Evening and bridal wearers want a bold rhinestone dress clip: a silver-coloured Art Deco ornament that sits on a neckline or lapel. Brooches leave holes in silk, and clips that must be held open are awkward when the other hand is holding the cloth. This one must go on with one hand, stay open until it is pressed shut, and then hold its place all evening. It lies close to the skin and should look finished from every side that shows.

We are a costume-jewellery firm. We have benches for enamelling, soldering, polishing and stone setting, a plating line, presses, wire formers, small lathes, and rubber-mould and die casting. Outside suppliers do laser cutting, heat treatment, springs, fasteners, cut glass and packaging.

| Need | Target or limit |
|---|---|
| Yearly volume | 20,000 |
| Width of the ornament | at least 60 mm |
| Gift-box recess | 76 x 65 mm, 17 mm deep, clip shut |
| Mass | at most 40 g |
| Cloth | 0.3 to 2.5 mm thick, taken in at least 15 mm from its edge |
| Pressure on the cloth | 1 to 3 N, with no lasting hole in silk |
| Opening | at most 5 N by finger; stays open with a gap of at least 20 mm |
| Life | 2,000 openings |
| Misuse | 20 N by finger on the open or shut clip; 30 N by thumb on the face |
| Skin contact | EU jewellery limits for nickel, lead and cadmium |
| Factory cost | at most €20, stones and setting included |

The designer's answer:

**What the neckline asks**

The cloth sets the grip, the free hand asks for a clip that rests open, and the cost limit governs the stones, because each is set by hand. The worst loads are a finger forcing the open jaw with 20 N and a thumb pressing a stone with 30 N.

**Filling the face without filling the hours**

1. *A fan, point down, 68.5 x 57 mm.* It passes the 60 mm minimum and fits the box. A solid fan loses on mass. At 60 x 50 mm, covering two thirds of that rectangle and 3 mm thick for pointed stones, zinc weighs 0.67 x 60 x 50 x 3 x 0.0067 = 40 g before stones and jaw. So the fan is pierced, and its bands are joined by low ties.

2. *Six marquise stones, 15 x 7 mm, in rows of three, two and one.* They cover 6 x 73 = 438 mm², where small stones at one per 2.1 x 2.1 mm would take about 99 settings. Round them go 186 chatons of 1.2 to 2.1 mm, and five 5 x 2 mm baguettes cross a raised arch. All are stock sizes.

3. *Glued seats, cast finished.* Four prongs per chaton would mean 744 to bend on each clip. Instead each chaton drops into a 90° cone 0.1 mm wider than the stone, with cast beads between neighbours. Each marquise rests on a 45° ledge inside a cast rim. A rim rubbed over the stone would crack its plating.

4. *One zinc die casting.* Lead-bearing white metal is ruled out. Lead-free tin cast in rubber would need many moulds for 20,000 a year. A steel die repeats the fine seats, and zinc is cheap. The die opens in one line without slides: arch and bezels are cored from behind, the other piercings from the front. Outer walls have 2° of draft and the arch's cheeks 5°. Webs close gaps under 0.8 mm, which would need thin steel blades.

**Holding silk, and staying open**

5. *A sprung jaw with small teeth.* A brooch pin makes the hole that the buyer complains of. A jaw on a coil spring grips well, but its torque never changes direction, so it must be held open. I choose a jaw whose spring passes a dead centre.

6. *The hinge at the top, the teeth 25 mm below it.* The cloth's edge can enter 22 mm before it meets the bracket. The clip's weight then hangs on that edge and on the teeth.

7. *The cam.* A tongue on the jaw reaches past the pin and rides on a fixed nose of 1.45 mm radius. The nose's centre lies 3.3 mm beyond the pin and 2.08 mm behind it. The tongue's face is therefore held 2.08 + 1.45 = 3.5 mm from the pin when shut, √(3.3² + 2.08²) + 1.45 = 5.35 mm at dead centre, and 4.8 mm open. Dead centre is at atan(3.3/2.08) = 58°. The jaw opens to 88°, where the tongue's tip meets the body.

8. *The force.* The tongue is formed to push with an estimated 14.5 N when shut, so the teeth press with 14.5 x 3.3/25 = 1.9 N. On 2.5 mm cloth the lever falls to 3.1 mm, but the tongue bends 0.3 mm more, so the grip hardly changes.

**One strip that is spring, arms and teeth**

9. *Back plate: 420 stainless strip, 0.75 mm, hardened to about 50 HRC.* At equal travel, force goes with thickness cubed. Strip of 0.6 mm would press with 1.0 N, with nothing left for friction, and 1.0 mm with 4.5 N, over the limit. Bare stainless has no plating to wear off at the cam; the nose has, so its wear must be checked over 2,000 openings.

10. *Spread the bending.* The slits end in 5 mm rounds and the tongue has a window. When shut, the window's two legs see 14.5 x 12/(3.58 x 0.75²/6) = 520 MPa and the 6.6 mm root 14.5 x 20.7/(6.6 x 0.75²/6) = 485 MPa. The force peaks at an estimated 30 N near dead centre. Local strain is then estimated at up to 0.62%, against about 0.67% where this steel stops springing back.

**Keeping the spring's force out of the casting**

11. *A brass bracket, 0.8 mm, carries ears and cam.* Ears cast on the body would need cross holes, and so a slide or drilling. With a bracket, the spring's force runs from shoe to ears to pin and back. Half-hard brass folds to a 0.65 mm radius, and one bracket can serve other patterns.

12. *Two cast studs hold it.* Zinc is hard to solder, and screws add parts. The 2.2 mm studs are spun over into 3 mm heads. Forcing the open jaw pulls on them with (20 x 29.7 + 30 x 2)/5.2 = 126 N, or 126/(2 x 4.15) = 15 MPa. Their centres lie 1.96 mm clear of the nose's end, so a 3 mm spinning tool passes with 0.46 mm to spare.

13. *A hollow back of 130 mm radius.* Its lower point comes level with the jaw's back, so the shut clip lies flat. Depth is 8.2 mm from bracket pad to jaw back plus 6.6 mm in front, 14.8 mm in all.

**Making**

- Body: die cast, trimmed, tumbled briefly to spare beads and rims, riveted to the bracket, then plated with copper, nickel and chrome.
- Bracket: progressive die, tumbled, plated on the body.
- Back plate: progressive die in annealed strip, then hardened, tempered and burnished. The 1 mm slits are wider than the strip is thick, and the smallest inside bend radius is 1.5 thicknesses.
- Bought: 2 mm stainless rivet, 19.2 mm between its set heads, and 197 glass stones.

**Assembly**

1. Inspect the casting for blocked seats and unfilled ties.
2. Lay the bracket over the studs and spin them over. Plate the two together, since spinning would crack finished plating.
3. In a jig, press the jaw's eyes down beside the ears, which loads the tongue. Push in the pin and head it.
4. Wax the nose and check both rest positions.
5. Glue in the stones last, after baths and blows. Cure for a day.

**Check against the brief**

| Target | Verdict |
|---|---|
| Width | met, 68.5 mm |
| Box recess | met, 68.5 x 57 x 14.8 mm in 76 x 65 x 17 mm |
| Mass | met, 33 g of 40 g |
| Cloth | entry met, 22 mm for 15 mm; hold across the thickness range to be tested |
| Pressure | to be tested; estimated 1.9 N, or 1.1 N with hinge and nose dry |
| No lasting hole in silk | to be tested |
| Opening force | to be tested; estimated 3 N |
| Open gap | met, about 29 mm at the teeth for 20 mm |
| Staying open | to be tested; the tongue is bent 1.3 mm more than when shut |
| 2,000 openings | to be tested |
| 20 N on the jaw | to be tested; the plate's corners may come close to yield, so their stress and the bracket's must be worked out first |
| 30 N on the face | to be tested; under one marquise the ledge sees 30/43 = 0.7 MPa, but the ties' bending is still to be worked out |
| Nickel, lead, cadmium | to be tested on plated clips; if nickel release is too high, white bronze must replace that layer |
| Cost | not costed; served by cast seats, large stones, stock sizes and strip parts |
| Yearly volume | not shown; 197 x 20,000 = 3.94 million stones a year, so setting hours must be worked out, for the cost too |
| One-handed use | to be tested on wearers |
| Finished look | served by plating and burnishing; to be judged on samples |

Weak spots still open:

- The spring has little reserve of strain; with the strip's tolerance counted, it may need wider window legs.
- Friction can hold the jaw half open within about 11° of dead centre, and more once the wax has gone; the nose may need a lasting dry film.
- The pull that the teeth bear on real cloth is unknown and must be measured.
- The lowest bezel tilts 14.7° but its seat flares only 14°, which leaves under 0.01 mm of undercut in the die; the flare must grow to 15°.

design.py (build123d, millimetres) builds the pieces and their assembly, and ends with product, the parts list, where each made piece names the folder of its shop programs. Its other words: bodies: what moves as one, the first standing still; joins: how the copies of a body hold; joints: a tree, each at 0 in the pose drawn; holds_by: the pair that keeps a setting, or hand, or load; lifted: off the floor for this move; flexible: thin and springy; stops: copies that meet at the end of a range; followers: pushed along until they touch; order: each copy with the way it comes from, and how far; show: about six seconds of the product at work; set: formed after fitting; limbs: a latch, tab or flap that bends as part of its piece; yearly: how many are made in a year; spec: the ratings, loads, sizes and flows of such a product.

FILE: design.py
"""Art Deco dress clip, lying face up: a domed, pierced casting set with glass stones, and a sprung jaw behind it."""
from itertools import combinations, pairwise
from math import acos, cos, dist, radians, sin, sqrt, tan

from build123d import *
from build123d.topology import SkipClean


# Stones
MARQUISE_L, MARQUISE_W, MARQUISE_CROWN, GIRDLE = 15, 7, 1.5, 0.3
LEDGE, PAVILION = 1.5, 2.5  # width of the 45 degree ledge under a marquise, and depth of its back
BAGUETTE_L, BAGUETTE_W, BAGUETTE_CROWN, BAGUETTE_KEEL, BAGUETTES = 5, 2, 0.6, 0.6, 5
CHATONS = {5: 1.2, 9: 1.5, 12: 1.8, 15: 2.1}  # PP size: diameter
CULET = 0.15  # radius of a chaton's blunted point
PLAY = 0.05  # between a stone and its sloping seat, for plating and glue

# Body
DOME, APEX = 130, Vector(0, 19, 8.7)  # radius and highest point of the hollow back
DOME_CENTRE = APEX - (0, 0, DOME)
DRAFT = 2  # on the outer walls and piercings
GRAIN, GRAIN_H, GRAIN_PITCH = 0.2, 0.16, 0.45  # radius, height and pitch of the milgrain that rims each band and bezel; its grains are pyramids
BEAD = 0.25  # radius of the beads between the stones
BEZEL_RIM, GIRDLE_Z = 0.8, 2.8  # wall round a marquise, and the stone's height over the back
LIP_H, LIP_OUT = 0.35, 0.7  # the wall's top: its height over the girdle, and how far its milgrain reaches beyond the stone
SEAT_FLARE = 0.25  # slope of the wall's inside, so that the tilted bezels leave the die
BEZELS = [(0, 0, 0), (17.5, -0.4, 0), (-17.5, -0.4, 0), (9.1, -7.6, -5), (-9.1, -7.6, 5), (0, -14.8, 0)]  # x, y, turn
ARCH_Y, ARCH_Z, ARCH_R, ARCH_W, ARCH_DRAFT = 8.6, 9.9, 4.6, 8, 5
CHANNEL_R, CHANNEL_W, BAGUETTE_PITCH = 4.3, 5.15, 28
ARCH_WALL = 2  # cored from behind
SCROLL = (-1.8, 14.7)  # centre
PAD_RADII, PAD_W, PAD_Y, PAD_Z = (7.1, 14.4), 15, 20.5, 8.2  # flat pad for the bracket, and the jaw's stop
STUD_X, STUD_Y, STUD_D, STUD_HOLE, HEAD_D, HEAD_H = 3.4, 23, 2.2, 2.3, 3, 0.5

# Bracket: y runs from the pivot, and the shoe is placed by the start of its bend
BRACKET_T, BRACKET_R = 0.8, 0.65  # half-hard strip and bend radius
PIVOT_Y, PIVOT_DROP = 22.8, 3.9
PIN_D, PIN_HEAD_D, PIN_HEAD_H = 2, 3.5, 1.2  # DIN 660 rivet
EAR_X, EAR_R, EAR_HOLE = 7.6, 2.1, 2.1
SHOE_W, SHOE_Y, NOSE_ANGLE, NOSE_L = 10, 3.3, 100, 0.9  # the cam: the tongue rides on the outside of the nose's bend, which is waxed
BASE_Y = -2.8  # the base's front edge, which crosses the top of the scroll's eye

# Back plate: y runs from the root of arms and tongue toward the hinge
PLATE_W = 20.6
PLATE_T, PLATE_R, SLOPE = 0.75, 1.2, 5  # strip, bend radius, and rise toward the teeth
SLIT_X, SLIT = 7.8, 1
ROOT_D, JAW_W = 5, 23  # the slits widen to round ends and the plate with them, to spread the spring's stress
ARM_L, ARM_ANGLE = 17.3, 22.7
EYE_D, EYE_W, EYE_ANGLE, SIDE_PLAY = 2.25, 1.8, 290, 0.2  # each arm ends beside an ear, in an eye that is rolled round the pin
TONGUE_L, TONGUE_W = 21.5, 9
PRELOAD = 6  # degrees that the tongue is formed further, and the arms less far, than they sit: 14.5 N on the shoe, 1.9 N at the teeth
JAW_L, LIFT_W = 6.9, 2.7  # the jaw ends in a tab that a finger lifts it by
LIFT_L, LIFT_ANGLE = 5, 10  # the tab turns away from the body
TEETH, TOOTH_PITCH, TOOTH_TIP, TOOTH_H, TEETH_ANGLE = 2, 1.7, 0.2, 1.8, 100  # on each side of the tab, pointed and hooked toward the hinge
WINDOW = [(0, 16.7, 1.6), (-3.4, 12.9, 12), (-5.8, 8.5, 1.3), (-1.9, 4.3, 1), (1.9, 4.3, 1), (5.8, 8.5, 1.3), (3.4, 12.9, 12)]  # x, y, corner radius
OPENS = 88  # until the tongue's tip stands on the pad


def flipped(points):
    return [p and (-p[0], *p[1:]) for p in points]


def mirrored(crown, outline, rows):
    return (-crown[0], *crown[1:]), flipped(outline), [(flipped(line), sizes) for line, sizes in rows]


# A band is a paved strip of the body: crown, outline, rows.
# Crown: x, y, radius and height over the back of the ball that forms its face.
# Outline: corner, point on the arc (None: straight), corner, and so on.
# Row: a point, line or arc, and the PP sizes of the stones on it.
SCROLL_INNER = (
    (*SCROLL, DOME, 2.1),
    [(-8.2, 14.5), (-6.5, 19.8), (-1.9, 21.6), (3.7, 18.1), (3, 11.8), None, (3, 9.9), (6.1, 12.6), (6.9, 16.3),
     (4.3, 22.3), (-2, 24.4), (-9.5, 21.9), (-12.2, 14.1), (-10.2, 14.1)],
    [([(-10, 16), (-9.2, 18.6), (-7.7, 20.6)], [15, 15, 12]), ([(-6, 21.9), (0.4, 22.5), (4.6, 19.1)], [9] * 7),
     ([(5.2, 17.4), (5.4, 15.7), (5.2, 14)], [9] * 3)])
SCROLL_MIDDLE = (
    (*SCROLL, 60, 3.1),
    [(-15.3, 14.6), (-11, 23.2), (-2, 26.7), (6.3, 23.3), (9.6, 16), (8.5, 11.3), (4.9, 7.7), None, (3.2, 7.5), None, (3.2, 10.6),
     (5.7, 12.8), (6.5, 16.3), (4, 22), (-2, 23.9), (-9, 21.4), (-11.8, 13.9), (-13.6, 14.1)],
    [([(-13.4, 15.9), (-12.8, 18.5)], [15, 12]), ([(-11.5, 20.7), (-6.3, 24.6), (0.1, 25.2)], [12] * 7),
     ([(2.5, 24.4), (6.2, 21.4), (7.9, 17.4)], [12] * 5), ([(8, 15), (7, 11.8), (5.4, 9.7)], [12] * 4)])
SCROLL_OUTER = (
    (*SCROLL, 32, 4),
    [(-16, 14.9), (-1.8, 29.4), (12.6, 14.7), (11.5, 9.8), (8, 5.6), None, (8.2, 4.7), None, (5.9, 3.2), None, (2.9, 4), None, (2.9, 8), None, (4.7, 8), None,
     (5.2, 7.3), (9, 11.1), (10.1, 16), (6.7, 23.7), (-2, 27.2), (-7, 26.3), (-11.4, 23.6), None, (-10.8, 22.9), (-13.6, 19.2), (-14.9, 14.8), None],
    [([(-6.5, 27.5), (-1.5, 28.3), (3.2, 27.3)], [5] * 7), ([(4.9, 26.5), (9.3, 22.3), (11.4, 15)], [5] + [9] * 7),
     ([(11.1, 13.3), (9.7, 9.6), (6.9, 6.8)], [9, 12, 12, 12, 12]), ([(5.3, 5.3)], [15])])
WING_CROWN = (13, -13, 70, 3.7)
WING_EDGE = [(15.4, 11.1), (25.4, 8), (33.7, 0.2), (34.1, -1.6), (33.7, -3.4), None, (32.1, -2.7), None, (32.3, -1.2), (25.2, 5.3), (16, 8.1)]
WING_ROWS = [([(16.8, 9.4), (20.3, 8.8), (24.1, 7.2)], [12, 9, 9, 9, 9]), ([(25.7, 6.2), (29.5, 3.5), (32.6, 0.1)], [5] * 7)]
RIGHT_WING = (  # with the spur that leans on the scroll
    WING_CROWN,
    WING_EDGE + [(12.6, 7.3), (10, 6.2), None, (9.8, 6.7), (12.2, 9), (13.3, 12.6), None, (12, 12.9), None, (12.1, 14.6), (14.6, 13.1)],
    WING_ROWS + [([(14.8, 9.2)], [12]), ([(13.1, 8.5)], [5]), ([(14.3, 11)], [9])])
LEFT_WING = mirrored(  # runs on under the arch
    WING_CROWN,
    WING_EDGE + [(13.9, 7.8), (11.8, 7.3), None, (11.9, 6.3), None, (8.3, 4.9), None, (8.2, 6.4), None, (3.2, 6), None, (3.2, 10),
                 (8, 10.3), (12.4, 11.6), None, (13.1, 11), None],
    WING_ROWS + [([(13.8, 9.3), (10, 9.1), (6, 8.4)], [15] * 4), ([(10, 7.1)], [12])])
LEAF = (  # inner row of the wing and first scallop, round the outer marquise
    (19, -0.5, 55, 2.7),
    [(4.3, 3.1), (11.3, 6.5), (16, 7.5), (24.8, 4.8), (31.6, -1.5), None, (33.2, -3.1), (31.5, -3.3), (30, -4), (26.7, -6), (23, -7.2),
     (20.7, -7.5), (18.4, -7.5), None, (17.5, -5.5), (22.8, -4), (27, -0.1), (17.9, 4.7), (7.7, 0.4), None],
    [([(8, 3), (12.5, 5.3), (17.3, 6)], [12] * 5), ([(19.3, 5.8), (24.1, 3.9), (28.4, 0.2)], [9] * 5 + [12]), ([(30.1, -1.9)], [15]),
     ([(27.7, -1.6), (26.2, -2.9), (23.6, -4.7)], [9, 9, 5, 5]), ([(28.5, -3.1), (26.3, -5), (23, -6.1)], [9, 9, 5, 5, 5]), ([(20.8, -6.1), (19.1, -6.4)], [9, 5])])
SCALLOP = (
    (14, -5, 30, 3.1),
    [(9, -13.1), (14.6, -11.4), (18.7, -7.1), None, (23, -6.9), (24.2, -8.7), (23.5, -10.6), (18.9, -13.5), (13.4, -14.8), (11.2, -14.3)],
    [([(22.4, -8.8)], [15]), ([(20.1, -8.4), (18, -10.3), (15.9, -11.8)], [12, 12, 9, 5]), ([(21.2, -10.7), (19.2, -12), (16.4, -13.2)], [12, 9, 9, 5]),
     ([(14.5, -13.2), (12.5, -13.5)], [12, 5])])
POINT_SIDE = [(9.7, -13.3), (11.4, -14.1), (13.6, -14.5), (14.2, -16.9), (12.8, -19.2), None, (5.3, -23.1), (3.1, -24.6), (1.3, -26.8)]
POINT_ROWS = [([(11.3, -15.5), (7.3, -19.2), (1.9, -21.4)], [9] * 7), ([(12.8, -16.6), (11.5, -18.3)], [12, 12]),
              ([(9.8, -19.6), (6.1, -21.5), (2.9, -23.3)], [5] * 6), ([(1.3, -23.2)], [9])]
POINT = (
    (0, -13, 50, 2.8),
    POINT_SIDE + [(0, -27.5)] + flipped(POINT_SIDE[::-1]) + [None, (-10.2, -14.8), (0, -20.2), (10.2, -14.8), None],
    POINT_ROWS + [(flipped(line), sizes) for line, sizes in POINT_ROWS] + [([(0, -21.7)], [9]), ([(0, -25)], [15])])
BANDS = [SCROLL_INNER, SCROLL_MIDDLE, SCROLL_OUTER, RIGHT_WING, LEFT_WING, LEAF, mirrored(*LEAF), SCALLOP, mirrored(*SCALLOP), POINT]

# Ties are low bars along a line or arc: floors of the grooves, and bridges between the bezels. Line, width, height over the back.
SIDE_TIES = [([(16, 7.7), (25, 5), (32.6, -2.2)], 1.3, 1.15), ([(7, -0.3), (10.5, -0.3)], 1.2, 2.2), ([(4, -2.4), (5.2, -5)], 3, 2.2),
             ([(14.2, -3), (13, -5.4)], 3, 2.2), ([(5.3, -9.8), (4, -12.2)], 3, 2.2)]
# Webs close the gaps under 0.8, where the die would have thin blades
WEBS = [([(side * 14.6, -11), (side * 16.5, -9.5), (side * 18.6, -7)], 1.4, 2) for side in (1, -1)] + [
    ([(-4.5, 3.1), (0, 4), (5, 3)], 1.3, 2.4), ([(7.6, 5.2), (11, 7.9)], 1.4, 1.5)]
TIES = WEBS + SIDE_TIES + [(flipped(line), *sizes) for line, *sizes in SIDE_TIES] + [
    ([(7.7, 4.7), (12, 6.9), (16.8, 7.8)], 1.1, 1.1), ([(-11.4, 6.9), (-14, 7.6), (-16.8, 7.8)], 1.4, 1.1),
    ([(-2.4, -6.9), (2.4, -6.9)], 1.4, 2.2), ([(0, -18.3), (0, -20.6)], 4.5, 1.7),
    ([(-11.5, 22.8), (-2, 26.9), (6.7, 23.3)], 1.1, 1.4), ([(5.9, 24), (9.8, 16), (3.8, 7.2)], 1.3, 1.7)]


def path(points):
    """A line through two points, or an arc through three."""
    return Edge.make_three_point_arc(*points) if len(points) == 3 else Edge.make_line(*points)


def outlined(points):
    """The face inside an outline of lines and arcs."""
    corners = points[::2]
    face = Face(Wire([path([p for p in side if p is not None]) for side in zip(corners, points[1::2], corners[1:] + corners[:1])]))
    return face if face.normal_at().Z > 0 else -face


def bar(points, width):
    """A face of even width along a line or arc."""
    line = path(points)
    left, right = ([line @ t + (line % t).cross(Vector(0, 0, side * width / 2)) for t in (0, 0.5, 1)] for side in (1, -1))
    if len(points) == 2:
        left[1] = right[1] = None
    return outlined([*left, None, *right[::-1], None])


def spaced(points, sizes):
    """Centre and seat radius of each stone of a row, with even gaps between them."""
    radii = [CHATONS[size] / 2 + PLAY for size in sizes]
    if len(sizes) == 1:
        return [(Vector(points[0]), radii[0])]
    line, steps = path(points), [a + b for a, b in pairwise(radii)]
    gap = (line.length - sum(steps)) / len(steps)
    return [(line @ ((sum(steps[:k]) + k * gap) / line.length), r) for k, r in enumerate(radii)]


def on_ball(x, y, centre, radius):
    """The plane that touches a ball from above at x, y."""
    normal = Vector(x - centre.X, y - centre.Y, sqrt(radius**2 - (x - centre.X) ** 2 - (y - centre.Y) ** 2))
    return Plane(centre + normal, x_dir=(normal.Z, 0, -normal.X), z_dir=normal)


def crowned(x, y, radius, height):
    """Centre and radius of a crown's ball."""
    return on_ball(x, y, DOME_CENTRE, DOME).offset(height - radius).origin, radius


def ball(centre, radius):
    return Pos(centre) * Rot(0, 90, 0) * Solid.make_sphere(radius)


def drafted(face, z, down=5, up=5):
    """An upright prism that has this outline at height z and narrows toward the front."""
    with BuildPart() as prism:
        extrude(Pos(0, 0, z - down) * face, down + up, dir=(0, 0, 1))
        draft(prism.faces() - prism.faces().filter_by(Plane.XY), Plane.XY.offset(z), DRAFT)
    return prism.part


def strip(face, centre, radius):
    """A strip of the body with its face on a ball."""
    heights = [on_ball(v.X, v.Y, centre, radius).origin.Z for v in face.outer_wire().positions([k / 24 for k in range(24)])]
    low, high = min(heights), max(heights)
    with BuildPart() as part:
        add(drafted(face, (low + high) / 2, (high - low) / 2 + 3, (high - low) / 2 + 0.5))
        add(ball(centre, radius), mode=Mode.INTERSECT)
    return part.part


def pave(crown, outline, rows):
    """A band's chatons (PP size, place), and the places of the beads that stand in pairs between neighbours."""
    place = lambda p: on_ball(p.X, p.Y, *crowned(*crown)).location
    stones, face, beads = [stone for row in rows for stone in spaced(*row)], outlined(outline), []
    for (a, ra), (b, rb) in combinations(stones, 2):
        half, reach = (b - a).length / 2, (ra + rb) / 2 + BEAD + 2 * PLAY
        across = (b - a).normalized().cross(Vector(0, 0, 1)) * sqrt(max(reach**2 - half**2, 2 * BEAD**2))
        middle = (a + b) / 2 + (b - a).normalized() * (ra - rb) / 2
        for p in (middle + across, middle - across) if half < reach + BEAD else ():
            clear = all((p - c).length > r + BEAD + PLAY for c, r in stones + [(q, 1.2 * BEAD) for q in beads])
            if clear and face.is_inside(p) and face.outer_wire().distance_to(p) > GRAIN + BEAD + PLAY:
                beads.append(p)
    return list(zip([size for _, sizes in rows for size in sizes], [place(c) for c, _ in stones])), [place(p) for p in beads]


PAVE = [pave(*band) for band in BANDS]
CHATON_PLACES = {pp: [place for stones, _ in PAVE for size, place in stones if size == pp] for pp in CHATONS}
BEAD_PLACES = [place for _, beads in PAVE for place in beads]
MARQUISE_PLACES = [on_ball(x, y, DOME_CENTRE, DOME + GIRDLE_Z).location * Rot(0, 0, turn) for x, y, turn in BEZELS]
BAGUETTE_PLACES = [Pos(0, ARCH_Y, ARCH_Z) * Rot((k - (BAGUETTES - 1) / 2) * BAGUETTE_PITCH, 0, 0) * Pos(0, 0, CHANNEL_R) for k in range(BAGUETTES)]
LENS_R = (MARQUISE_L**2 + MARQUISE_W**2) / (4 * MARQUISE_W)  # a marquise is the overlap of two circles
LENS_Y = LENS_R - MARQUISE_W / 2


def lens(grow, steps=2):
    """Points round a marquise's outline, moved outward by grow; steps to a side."""
    radius = LENS_R + grow
    half = acos(LENS_Y / radius)
    side = [(radius * sin(a), radius * cos(a) - LENS_Y) for a in (half * (2 * k / steps - 1) for k in range(steps))]
    return side + [(-x, -y) for x, y in side]


def make_marquise():
    rings = [(lens(-1.7, 4), GIRDLE + MARQUISE_CROWN), (lens(-0.8, 8)[1::2], GIRDLE + 0.6 * MARQUISE_CROWN), (lens(0, 8), GIRDLE), (lens(0, 8), 0),
             (lens(-LEDGE, 8), -LEDGE), (lens(-3.2, 1), -PAVILION)]
    with BuildPart() as stone:
        ConvexPolyhedron([(x, y, z) for ring, z in rings for x, y in ring])
    return stone.part


def make_baguette():
    with BuildPart() as stone:
        with BuildSketch(Plane.YZ):
            Polygon((-BAGUETTE_W / 2, 0), (0, -BAGUETTE_KEEL), (BAGUETTE_W / 2, 0), align=None)
        extrude(amount=BAGUETTE_L / 2, both=True)
        with BuildSketch():
            Rectangle(BAGUETTE_L, BAGUETTE_W)
        extrude(amount=BAGUETTE_CROWN)
        chamfer(stone.edges().group_by(Axis.Z)[-1], 0.8 * BAGUETTE_CROWN)
    return stone.part


def make_chaton(pp):
    """Eight crown facets over a back of 90 degrees; the girdle is at z = 0."""
    r = CHATONS[pp] / 2
    with BuildPart() as stone:
        with BuildSketch(Plane.XY.offset(-r)):
            RegularPolygon(2.4 * r, 8, major_radius=False)
        with BuildSketch(Plane.XY.offset(0.4 * r)):
            RegularPolygon(0.55 * r, 8, major_radius=False)
        loft(ruled=True)
        with BuildSketch(Plane.XZ):
            Polygon((0, CULET - r), (CULET, CULET - r), (r, 0), (r, r), (0, r), align=None)
        revolve(axis=Axis.Z, mode=Mode.INTERSECT)
    return stone.part


def navette(section):
    """A solid with a marquise's outline; its section is a list of (size beyond the girdle, z), from the bottom up."""
    with BuildPart() as disc:
        with BuildSketch(Plane.YZ.shift_origin((0, LENS_Y, 0))):
            Polygon((0, section[0][1]), *[(LENS_R + grow, z) for grow, z in section], (0, section[-1][1]), align=None)
        revolve(axis=Axis((0, LENS_Y, 0), (0, 0, 1)))
    return disc.part & Rot(0, 0, 180) * disc.part


def marquise_seat():
    """The ledge that a marquise is glued on, and the wall round its girdle."""
    under, over = LEDGE + 0.6, GIRDLE + 1
    return navette([(PLAY - under, -under), (PLAY, 0), (PLAY + SEAT_FLARE * over, over)])


def seen_from_front(place, points):
    return [tuple((place * Pos(p)).position)[:2] for p in points]


def bezel(place):
    girdle = place * Pos(0, 0, GIRDLE)
    with BuildPart() as part:
        add(drafted(outlined(seen_from_front(girdle, lens(BEZEL_RIM))), girdle.position.Z))
        split(bisect_by=Plane(girdle).offset(LIP_H), keep=Keep.BOTTOM)
    return part.part


def bezel_opening(place):
    """The open back of a bezel; it widens toward the back, where it is cored from."""
    ledge = place * Pos(0, 0, -LEDGE)
    return drafted(outlined(seen_from_front(ledge, lens(-LEDGE))), ledge.position.Z, 4, 2)


def barrel(radius, width):
    """The arch's shape: half a drum on a drafted foot, with sloping cheeks."""
    foot, rise = 3, radius + 1
    lean, cheek = foot * tan(radians(DRAFT)), tan(radians(ARCH_DRAFT))
    with BuildPart() as part:
        with BuildSketch(Plane.YZ):
            add(outlined([(radius, 0), (0, radius), (-radius, 0), None, (-radius - lean, -foot), None, (radius + lean, -foot), None]))
        extrude(amount=width, both=True)
        with BuildSketch(Plane.XZ):
            side = [(width / 2 + rise * cheek, -rise), (width / 2 - rise * cheek, rise)]
            Polygon(*side, *flipped(side[::-1]), align=None)
        extrude(amount=2 * radius, both=True, mode=Mode.INTERSECT)
    return Pos(0, ARCH_Y, ARCH_Z) * part.part


def arch_core():
    core = barrel(ARCH_R - ARCH_WALL, ARCH_W - 2 * ARCH_WALL)
    return core.fillet(0.6, [edge for edge in core.edges() if edge.center().Z > ARCH_Z - 2 and edge.length < 10 and abs(edge.center().X) > 1])


def channel():
    """One vee for each baguette, between the arch's rails."""
    half = CHANNEL_R * tan(radians(BAGUETTE_PITCH / 2))
    corners = [place * Pos(0, y, z) for place in BAGUETTE_PLACES for y, z in ((half, 0), (0, -BAGUETTE_KEEL - PLAY))]
    corners.append(BAGUETTE_PLACES[-1] * Pos(0, -half, 0))
    floor = [(c.position.Y, c.position.Z) for c in corners]
    with BuildPart() as cutter:
        with BuildSketch(Plane.YZ):
            Polygon((floor[0][0] + 1, floor[0][1]), (ARCH_Y + ARCH_R, ARCH_Z + 2 * ARCH_R), (ARCH_Y - ARCH_R, ARCH_Z + 2 * ARCH_R),
                    (floor[-1][0] - 1, floor[-1][1]), *floor[::-1], align=None)
        extrude(amount=CHANNEL_W / 2, both=True)
    return cutter.part


def chaton_seat(pp):
    """A cone of 90 degrees for a chaton of this PP size."""
    top = CHATONS[pp] / 2 + 2 * PLAY
    return Pos(0, 0, CULET - CHATONS[pp] / 2 - PLAY) * Solid.make_cone(CULET, top, top - CULET)


def milgrain(faces):
    """Places for its grains, evenly spaced just inside the edges of each face, where seats and beads leave room."""
    taken = [(tuple(place.position), CHATONS[pp] / 2 + PLAY) for pp, places in CHATON_PLACES.items() for place in places]
    taken += [(tuple(place.position), BEAD) for place in BEAD_PLACES]
    for face in faces:
        border = face.outer_wire()
        for edge in border.edges():
            count = int(edge.length / GRAIN_PITCH)
            for t in ((k + 0.5) / count for k in range(count)):
                normal = face.normal_at(edge @ t)
                across = normal.cross(edge % t) * (GRAIN + PLAY / 2)
                for p in (tuple(edge @ t + side * across) for side in (1, -1)):
                    if face.distance_to(p) < 0.01 and border.distance_to(p) > GRAIN and all(dist(p, c) > r + GRAIN for c, r in taken):
                        taken.append((p, GRAIN))
                        yield Plane(p, x_dir=edge % t, z_dir=normal).location

def pad(closed):
    """The bracket's pad and its two studs: as cast, or swollen into their holes with their ends spun over."""
    cast_l = (BRACKET_T * STUD_HOLE**2 + HEAD_H * HEAD_D**2) / STUD_D**2
    with BuildPart() as part:
        with BuildSketch(Plane.XY.offset(PAD_Z)):
            with Locations(SCROLL):
                Circle(PAD_RADII[1])
                Circle(PAD_RADII[0], mode=Mode.SUBTRACT)
            with Locations((0, PAD_Y)):
                Rectangle(PAD_W, PAD_RADII[1], align=(Align.CENTER, Align.MIN), mode=Mode.INTERSECT)
        extrude(amount=APEX.Z - PAD_Z + 1)
        add(ball(DOME_CENTRE, DOME + 0.3), mode=Mode.INTERSECT)
        with Locations((-STUD_X, STUD_Y, PAD_Z), (STUD_X, STUD_Y, PAD_Z)):
            Cylinder((STUD_HOLE if closed else STUD_D) / 2, BRACKET_T if closed else cast_l, align=(Align.CENTER, Align.CENTER, Align.MAX))
            if closed:
                with Locations((0, 0, -BRACKET_T - HEAD_H / 2)):
                    Cylinder(HEAD_D / 2, HEAD_H)
    return part.part


def make_body(closed=True):
    """With its studs closed, or as cast."""
    bead = ball((0, 0, -BEAD / 3), BEAD)
    grain = ConvexPolyhedron([(0, 0, GRAIN_H), *[place.position - (0, 0, PLAY / 2) for place in PolarLocations(GRAIN, 4)]])
    with BuildPart() as body:
        add([strip(outlined(outline), *crowned(*crown)) for crown, outline, _ in BANDS])
        add([strip(bar(line, width), DOME_CENTRE, DOME + height) for line, width, height in TIES])
        add([bezel(place) for place in MARQUISE_PLACES] + [barrel(ARCH_R, ARCH_W)])
        add([ball(DOME_CENTRE, DOME), arch_core(), channel()], mode=Mode.SUBTRACT)
        add([place * marquise_seat() for place in MARQUISE_PLACES], mode=Mode.SUBTRACT)
        add([bezel_opening(place) for place in MARQUISE_PLACES], mode=Mode.SUBTRACT)
        crowns = [face for face in body.faces().filter_by(GeomType.SPHERE) if face.radius < DOME + 1 and face.normal_at().Z > 0]
        lips = [place * Pos(0, 0, GIRDLE + LIP_H) * outlined(lens(LIP_OUT)) for place in MARQUISE_PLACES]
        add(pad(closed))
        with SkipClean():
            add([place * chaton_seat(pp) for pp, places in CHATON_PLACES.items() for place in places], mode=Mode.SUBTRACT, clean=False)
            add([place * bead for place in BEAD_PLACES] + [place * grain for place in milgrain(crowns + lips)], clean=False)
    return body.part


def blank(points):
    """A face through corners (x, y) or (x, y, radius)."""
    with BuildSketch() as sketch:
        Polygon(*[p[:2] for p in points], align=None)
        for x, y, radius in (p for p in points if len(p) == 3):
            fillet(sketch.vertices().sort_by_distance((x, y, 0))[0], radius)
    return sketch.sketch


def bend_axis(angle, radius, thickness):
    """A bend that starts at y = 0 turns up about a line over the sheet, or down about one under it."""
    return Axis((0, 0, radius + thickness if angle > 0 else -radius), (1, 0, 0))


def fold(angle, radius, thickness):
    """From the start of a bend to its end."""
    centre = bend_axis(angle, radius, thickness).position
    return Pos(centre) * Rot(angle, 0, 0) * Pos(-centre)


def bend(left, right, angle, radius, thickness):
    with BuildPart() as part:
        with BuildSketch(Plane.XZ):
            with Locations(((left + right) / 2, thickness / 2)):
                Rectangle(abs(right - left), thickness)
        axis = bend_axis(angle, radius, thickness)
        revolve(axis=axis if angle > 0 else -axis, revolution_arc=abs(angle))
    return part.part


def flange(outline, angle, radius, thickness, holes=()):
    """A bend that starts at y = 0, and the flat beyond it; the outline starts and ends at the bend."""
    with BuildPart() as part:
        add(bend(outline[0][0], outline[-1][0], angle, radius, thickness))
        with BuildSketch(fold(angle, radius, thickness)):
            add(blank(outline))
            for hole in holes:
                add(hole, mode=Mode.SUBTRACT)
        extrude(amount=thickness)
    return part.part


def both_sides(half):
    return half + flipped(half[::-1])


# The back plate's flats, each from its own bend; the teeth are as long as it takes to reach the dome
PIVOT = Vector(0, PIVOT_Y, PAD_Z - PIVOT_DROP)
EYE_IN, EYE_R = EAR_X + SIDE_PLAY, EYE_D / 2
ARM_X, TONGUE_X = SLIT_X + SLIT / 2, SLIT_X - SLIT / 2
EYE_OUT, ROOT_X = EYE_IN + EYE_W, ARM_X - ROOT_D / 2
ARM = [(ARM_X, 0), (ARM_X, 12, 20), (EYE_IN, ARM_L), (EYE_OUT, ARM_L), (PLATE_W / 2, 12, 20), (PLATE_W / 2, 6.5, 8), (JAW_W / 2, 0)]
TONGUE = both_sides([(ROOT_X - ROOT_D / 2, 0), (ROOT_X - ROOT_D / 2, 1.2, 3), (TONGUE_X, 7, 3), (TONGUE_X, 13, 5), (TONGUE_W / 2, 19, 3), (TONGUE_W / 2, TONGUE_L, 0.5)])
EYE_ROOT = fold(ARM_ANGLE, PLATE_R, PLATE_T) * Pos(0, ARM_L)
PLATE_PLACE = Pos(PIVOT) * Rot(-SLOPE, 0, 0) * Pos(-(EYE_ROOT * Pos(0, 0, -EYE_R)).position)
JAW_END = Pos(0, -JAW_L) * Rot(0, 0, 180)
COMB_IN = LIFT_W / 2 + SLIT
COMB_OUT = COMB_IN + TEETH * TOOTH_PITCH
TEETH_X = [COMB_IN + (k + 0.5) * TOOTH_PITCH for k in range(TEETH)]
TOOTH = (PLATE_PLACE * JAW_END * fold(TEETH_ANGLE, PLATE_R, PLATE_T) * Pos(TEETH_X[-1], 0)).y_axis
TEETH_L = min((point - TOOTH.position).length for point, _ in ball(DOME_CENTRE, DOME).find_intersection_points(TOOTH))
COMB = [(COMB_IN, 0), *[p for x in TEETH_X for p in ((x - TOOTH_PITCH / 2, TEETH_L - TOOTH_H, 0.3), (x - TOOTH_TIP / 2, TEETH_L), (x + TOOTH_TIP / 2, TEETH_L))],
        (COMB_OUT, TEETH_L - TOOTH_H, 0.3), (COMB_OUT, 0)]
JAW = both_sides([(JAW_W / 2, 0), (JAW_W / 2, 0.5 - JAW_L, 4), (COMB_OUT, 0.5 - JAW_L, 0.4), (COMB_OUT, -JAW_L), (COMB_IN, -JAW_L),
                  (COMB_IN, 0.6 - JAW_L, 0.45), (LIFT_W / 2, 0.6 - JAW_L, 0.45), (LIFT_W / 2, -JAW_L)])
LIFT = both_sides([(LIFT_W / 2, 0), (LIFT_W / 2, LIFT_L, 1.3)])
TONGUE_TOP = (PLATE_PLACE * fold(SLOPE, PLATE_R, PLATE_T) * Pos(0, 0, PLATE_T)).position.Z

# The bracket's flats, flanges up and the pivot over the origin; the shoe reaches down to the tongue
BRACKET_PLACE = Pos(0, PIVOT_Y, PAD_Z) * Rot(0, 180, 0)
CORNER = BRACKET_R + BRACKET_T
BASE_X, EAR_L, SHOE_L = EAR_X - CORNER, PIVOT_DROP - CORNER, PAD_Z - TONGUE_TOP - 2 * CORNER
BASE = both_sides([(SHOE_W / 2, SHOE_Y), (BASE_X, EAR_R), (BASE_X, -EAR_R), (SHOE_W / 2, BASE_Y)])
EAR = both_sides([(EAR_R, 0), (EAR_R, EAR_L + EAR_R, EAR_R - 0.1)])
SHOE, NOSE = (both_sides([(SHOE_W / 2, 0), (SHOE_W / 2, length)]) for length in (SHOE_L, NOSE_L))


def make_bracket():
    with BuildPart() as bracket:
        with BuildSketch():
            add(blank(BASE))
            with Locations((-STUD_X, STUD_Y - PIVOT_Y), (STUD_X, STUD_Y - PIVOT_Y)):
                Circle(STUD_HOLE / 2, mode=Mode.SUBTRACT)
        extrude(amount=BRACKET_T)
        ear = flange(EAR, 90, BRACKET_R, BRACKET_T, [Pos(0, EAR_L) * Face(Wire.make_circle(EAR_HOLE / 2))])
        add([Rot(0, 0, turn) * Pos(0, BASE_X) * ear for turn in (90, -90)])
        add(Pos(0, SHOE_Y) * flange(SHOE, 90, BRACKET_R, BRACKET_T))
        add(Pos(0, SHOE_Y) * fold(90, BRACKET_R, BRACKET_T) * Pos(0, SHOE_L) * flange(NOSE, NOSE_ANGLE, BRACKET_R, BRACKET_T))
    return bracket.part


def make_back_plate():
    with BuildPart() as plate:
        with BuildSketch():
            add(blank(JAW))
            with Locations((-ROOT_X, 0), (ROOT_X, 0)):
                Circle(ROOT_D / 2, mode=Mode.SUBTRACT)
        extrude(amount=PLATE_T)
        add([flange(arm, ARM_ANGLE, PLATE_R, PLATE_T) for arm in (ARM, flipped(ARM))])
        add([EYE_ROOT * bend(side * EYE_IN, side * EYE_OUT, -EYE_ANGLE, EYE_R, PLATE_T) for side in (1, -1)])
        add(flange(TONGUE, SLOPE, PLATE_R, PLATE_T, [blank(WINDOW)]))
        add([JAW_END * flange(comb, TEETH_ANGLE, PLATE_R, PLATE_T) for comb in (COMB, flipped(COMB))])
        add(JAW_END * flange(LIFT, -LIFT_ANGLE, PLATE_R, PLATE_T))
    return plate.part


def make_hinge_pin():
    """As set, with a round head at each end."""
    radius = (PIN_HEAD_D**2 / 4 + PIN_HEAD_H**2) / (2 * PIN_HEAD_H)
    with BuildPart() as pin:
        with Locations((0, 0, PIN_HEAD_H - radius)):
            Sphere(radius)
        split(bisect_by=Plane.XY)
        mirror(about=Plane.XY.offset(-EYE_OUT))
        Cylinder(PIN_D / 2, 2 * EYE_OUT, align=(Align.CENTER, Align.CENTER, Align.MAX))
    return pin.part


if __name__ == "__main__":
    marquise, baguette = make_marquise(), make_baguette()
    chaton = {pp: make_chaton(pp) for pp in CHATONS}
    assembly = Compound(children=[
        Location() * make_body(),  # Body-1
        BRACKET_PLACE * make_bracket(),  # Bracket-1
        PLATE_PLACE * make_back_plate(),  # Back plate-1
        Pos(PIVOT) * Pos(EYE_OUT, 0) * Rot(0, 90, 0) * make_hinge_pin(),  # Hinge pin-1
        *[place * marquise for place in MARQUISE_PLACES],  # Marquise
        *[place * baguette for place in BAGUETTE_PLACES],  # Baguette
        *[place * chaton[5] for place in CHATON_PLACES[5]],  # Chaton PP5
        *[place * chaton[9] for place in CHATON_PLACES[9]],  # Chaton PP9
        *[place * chaton[12] for place in CHATON_PLACES[12]],  # Chaton PP12
        *[place * chaton[15] for place in CHATON_PLACES[15]],  # Chaton PP15
    ])

MARQUISES = [f"Marquise-{k + 1}" for k in range(len(BEZELS))]
BAGUETTE_COPIES = [f"Baguette-{k + 1}" for k in range(BAGUETTES)]
CHATON_COPIES = [f"Chaton PP{pp}-{k + 1}" for pp, places in CHATON_PLACES.items() for k in range(len(places))]
GLASS = {"material": "glass", "finish": "clear"}
product = {
    "name": "Art Deco rhinestone dress clip",
    "yearly": 20000,
    "pieces": {
        "Body": {"folder": "body", "material": "zinc", "finish": "chrome", "set": True},
        "Bracket": {"folder": "bracket", "material": "brass C260", "finish": "chrome"},
        "Back plate": {"folder": "back_plate", "material": "stainless steel 420", "finish": "polished stainless steel", "flexible": True},
        "Hinge pin": {"bought": f"RIVET {PIN_D}x{2 * EYE_OUT:g}", "material": "stainless steel 304"},
        "Marquise": {"bought": f"cut glass navette {MARQUISE_L} x {MARQUISE_W}, pointed back", **GLASS, "grams": 0.45},
        "Baguette": {"bought": f"foiled glass baguette {BAGUETTE_L} x {BAGUETTE_W}", **GLASS, "grams": 0.02},
        **{f"Chaton PP{pp}": {"bought": f"foiled glass chaton PP{pp}, {d} mm", **GLASS, "grams": round(0.0007 * d**3, 3)} for pp, d in CHATONS.items()},
    },
    "bodies": {"ornament": ["Body-1", "Bracket-1"], "jaw": ["Back plate-1", "Hinge pin-1"]},
    "joins": [["Hinge pin-1", "Back plate-1", "stake"], ["Body-1", "Bracket-1", "stake"],
              *[[stone, "Body-1", "glue"] for stone in MARQUISES + BAGUETTE_COPIES + CHATON_COPIES]],
    "joints": [{"name": "open", "type": "hinge", "on": "ornament", "moves": "jaw", "at": PIVOT, "axis": [1, 0, 0], "range": [0, OPENS],
                "holds_by": ["Back plate-1", "Bracket-1"], "lifted": True}],
    "limbs": [{"name": "tongue", "of": "Back plate-1", "box": [[-TONGUE_X - 0.2, 0, -1], [TONGUE_X + 0.2, TONGUE_L + 1, 3]],
               "at": [0, 0, PLATE_T / 2], "axis": [1, 0, 0], "range": [-6, PRELOAD]}],
    "followers": [{"joint": "tongue", "between": ["tongue", "Bracket-1"], "toward": 1}],
    "stops": [{"joint": "open", "at": 0, "between": ["Back plate-1", "Body-1"]}, {"joint": "open", "at": OPENS, "between": ["tongue", "Body-1"]}],
    "order": [
        {"put": ["Body-1"]},
        {"put": ["Bracket-1"], "from": [0, 0, -1], "travel": 10},
        {"put": ["Back plate-1"], "from": [0, 0, -1], "travel": 10},  # a jig presses the eyes down beside the ears, which loads the tongue
        {"put": ["Hinge pin-1"], "from": [1, 0, 0], "travel": 20},
        *[{"put": [stone], "from": [0, 0, 1], "travel": 10} for stone in MARQUISES + BAGUETTE_COPIES + CHATON_COPIES],
    ],
    "show": [  # lifted past dead centre, it springs open and stays; pushed back, it snaps shut
        {"move": {"open": angle}, "seconds": seconds} for angle, seconds in ((75, 1.6), (OPENS, 0.4), (OPENS, 1.2), (35, 1.6), (0, 0.4), (0, 0.8))],
    "spec": {"size": [68.5, 57, 14.8], "grams": 33,  # loads: a finger forces the jaw against its stops, and a thumb presses on a marquise
             "loads": [{"joint": "open", "newtons": 20}, *[{"on": stone, "newtons": 30, "way": [0, 0, -1]} for stone in MARQUISES[:2]]]},
}
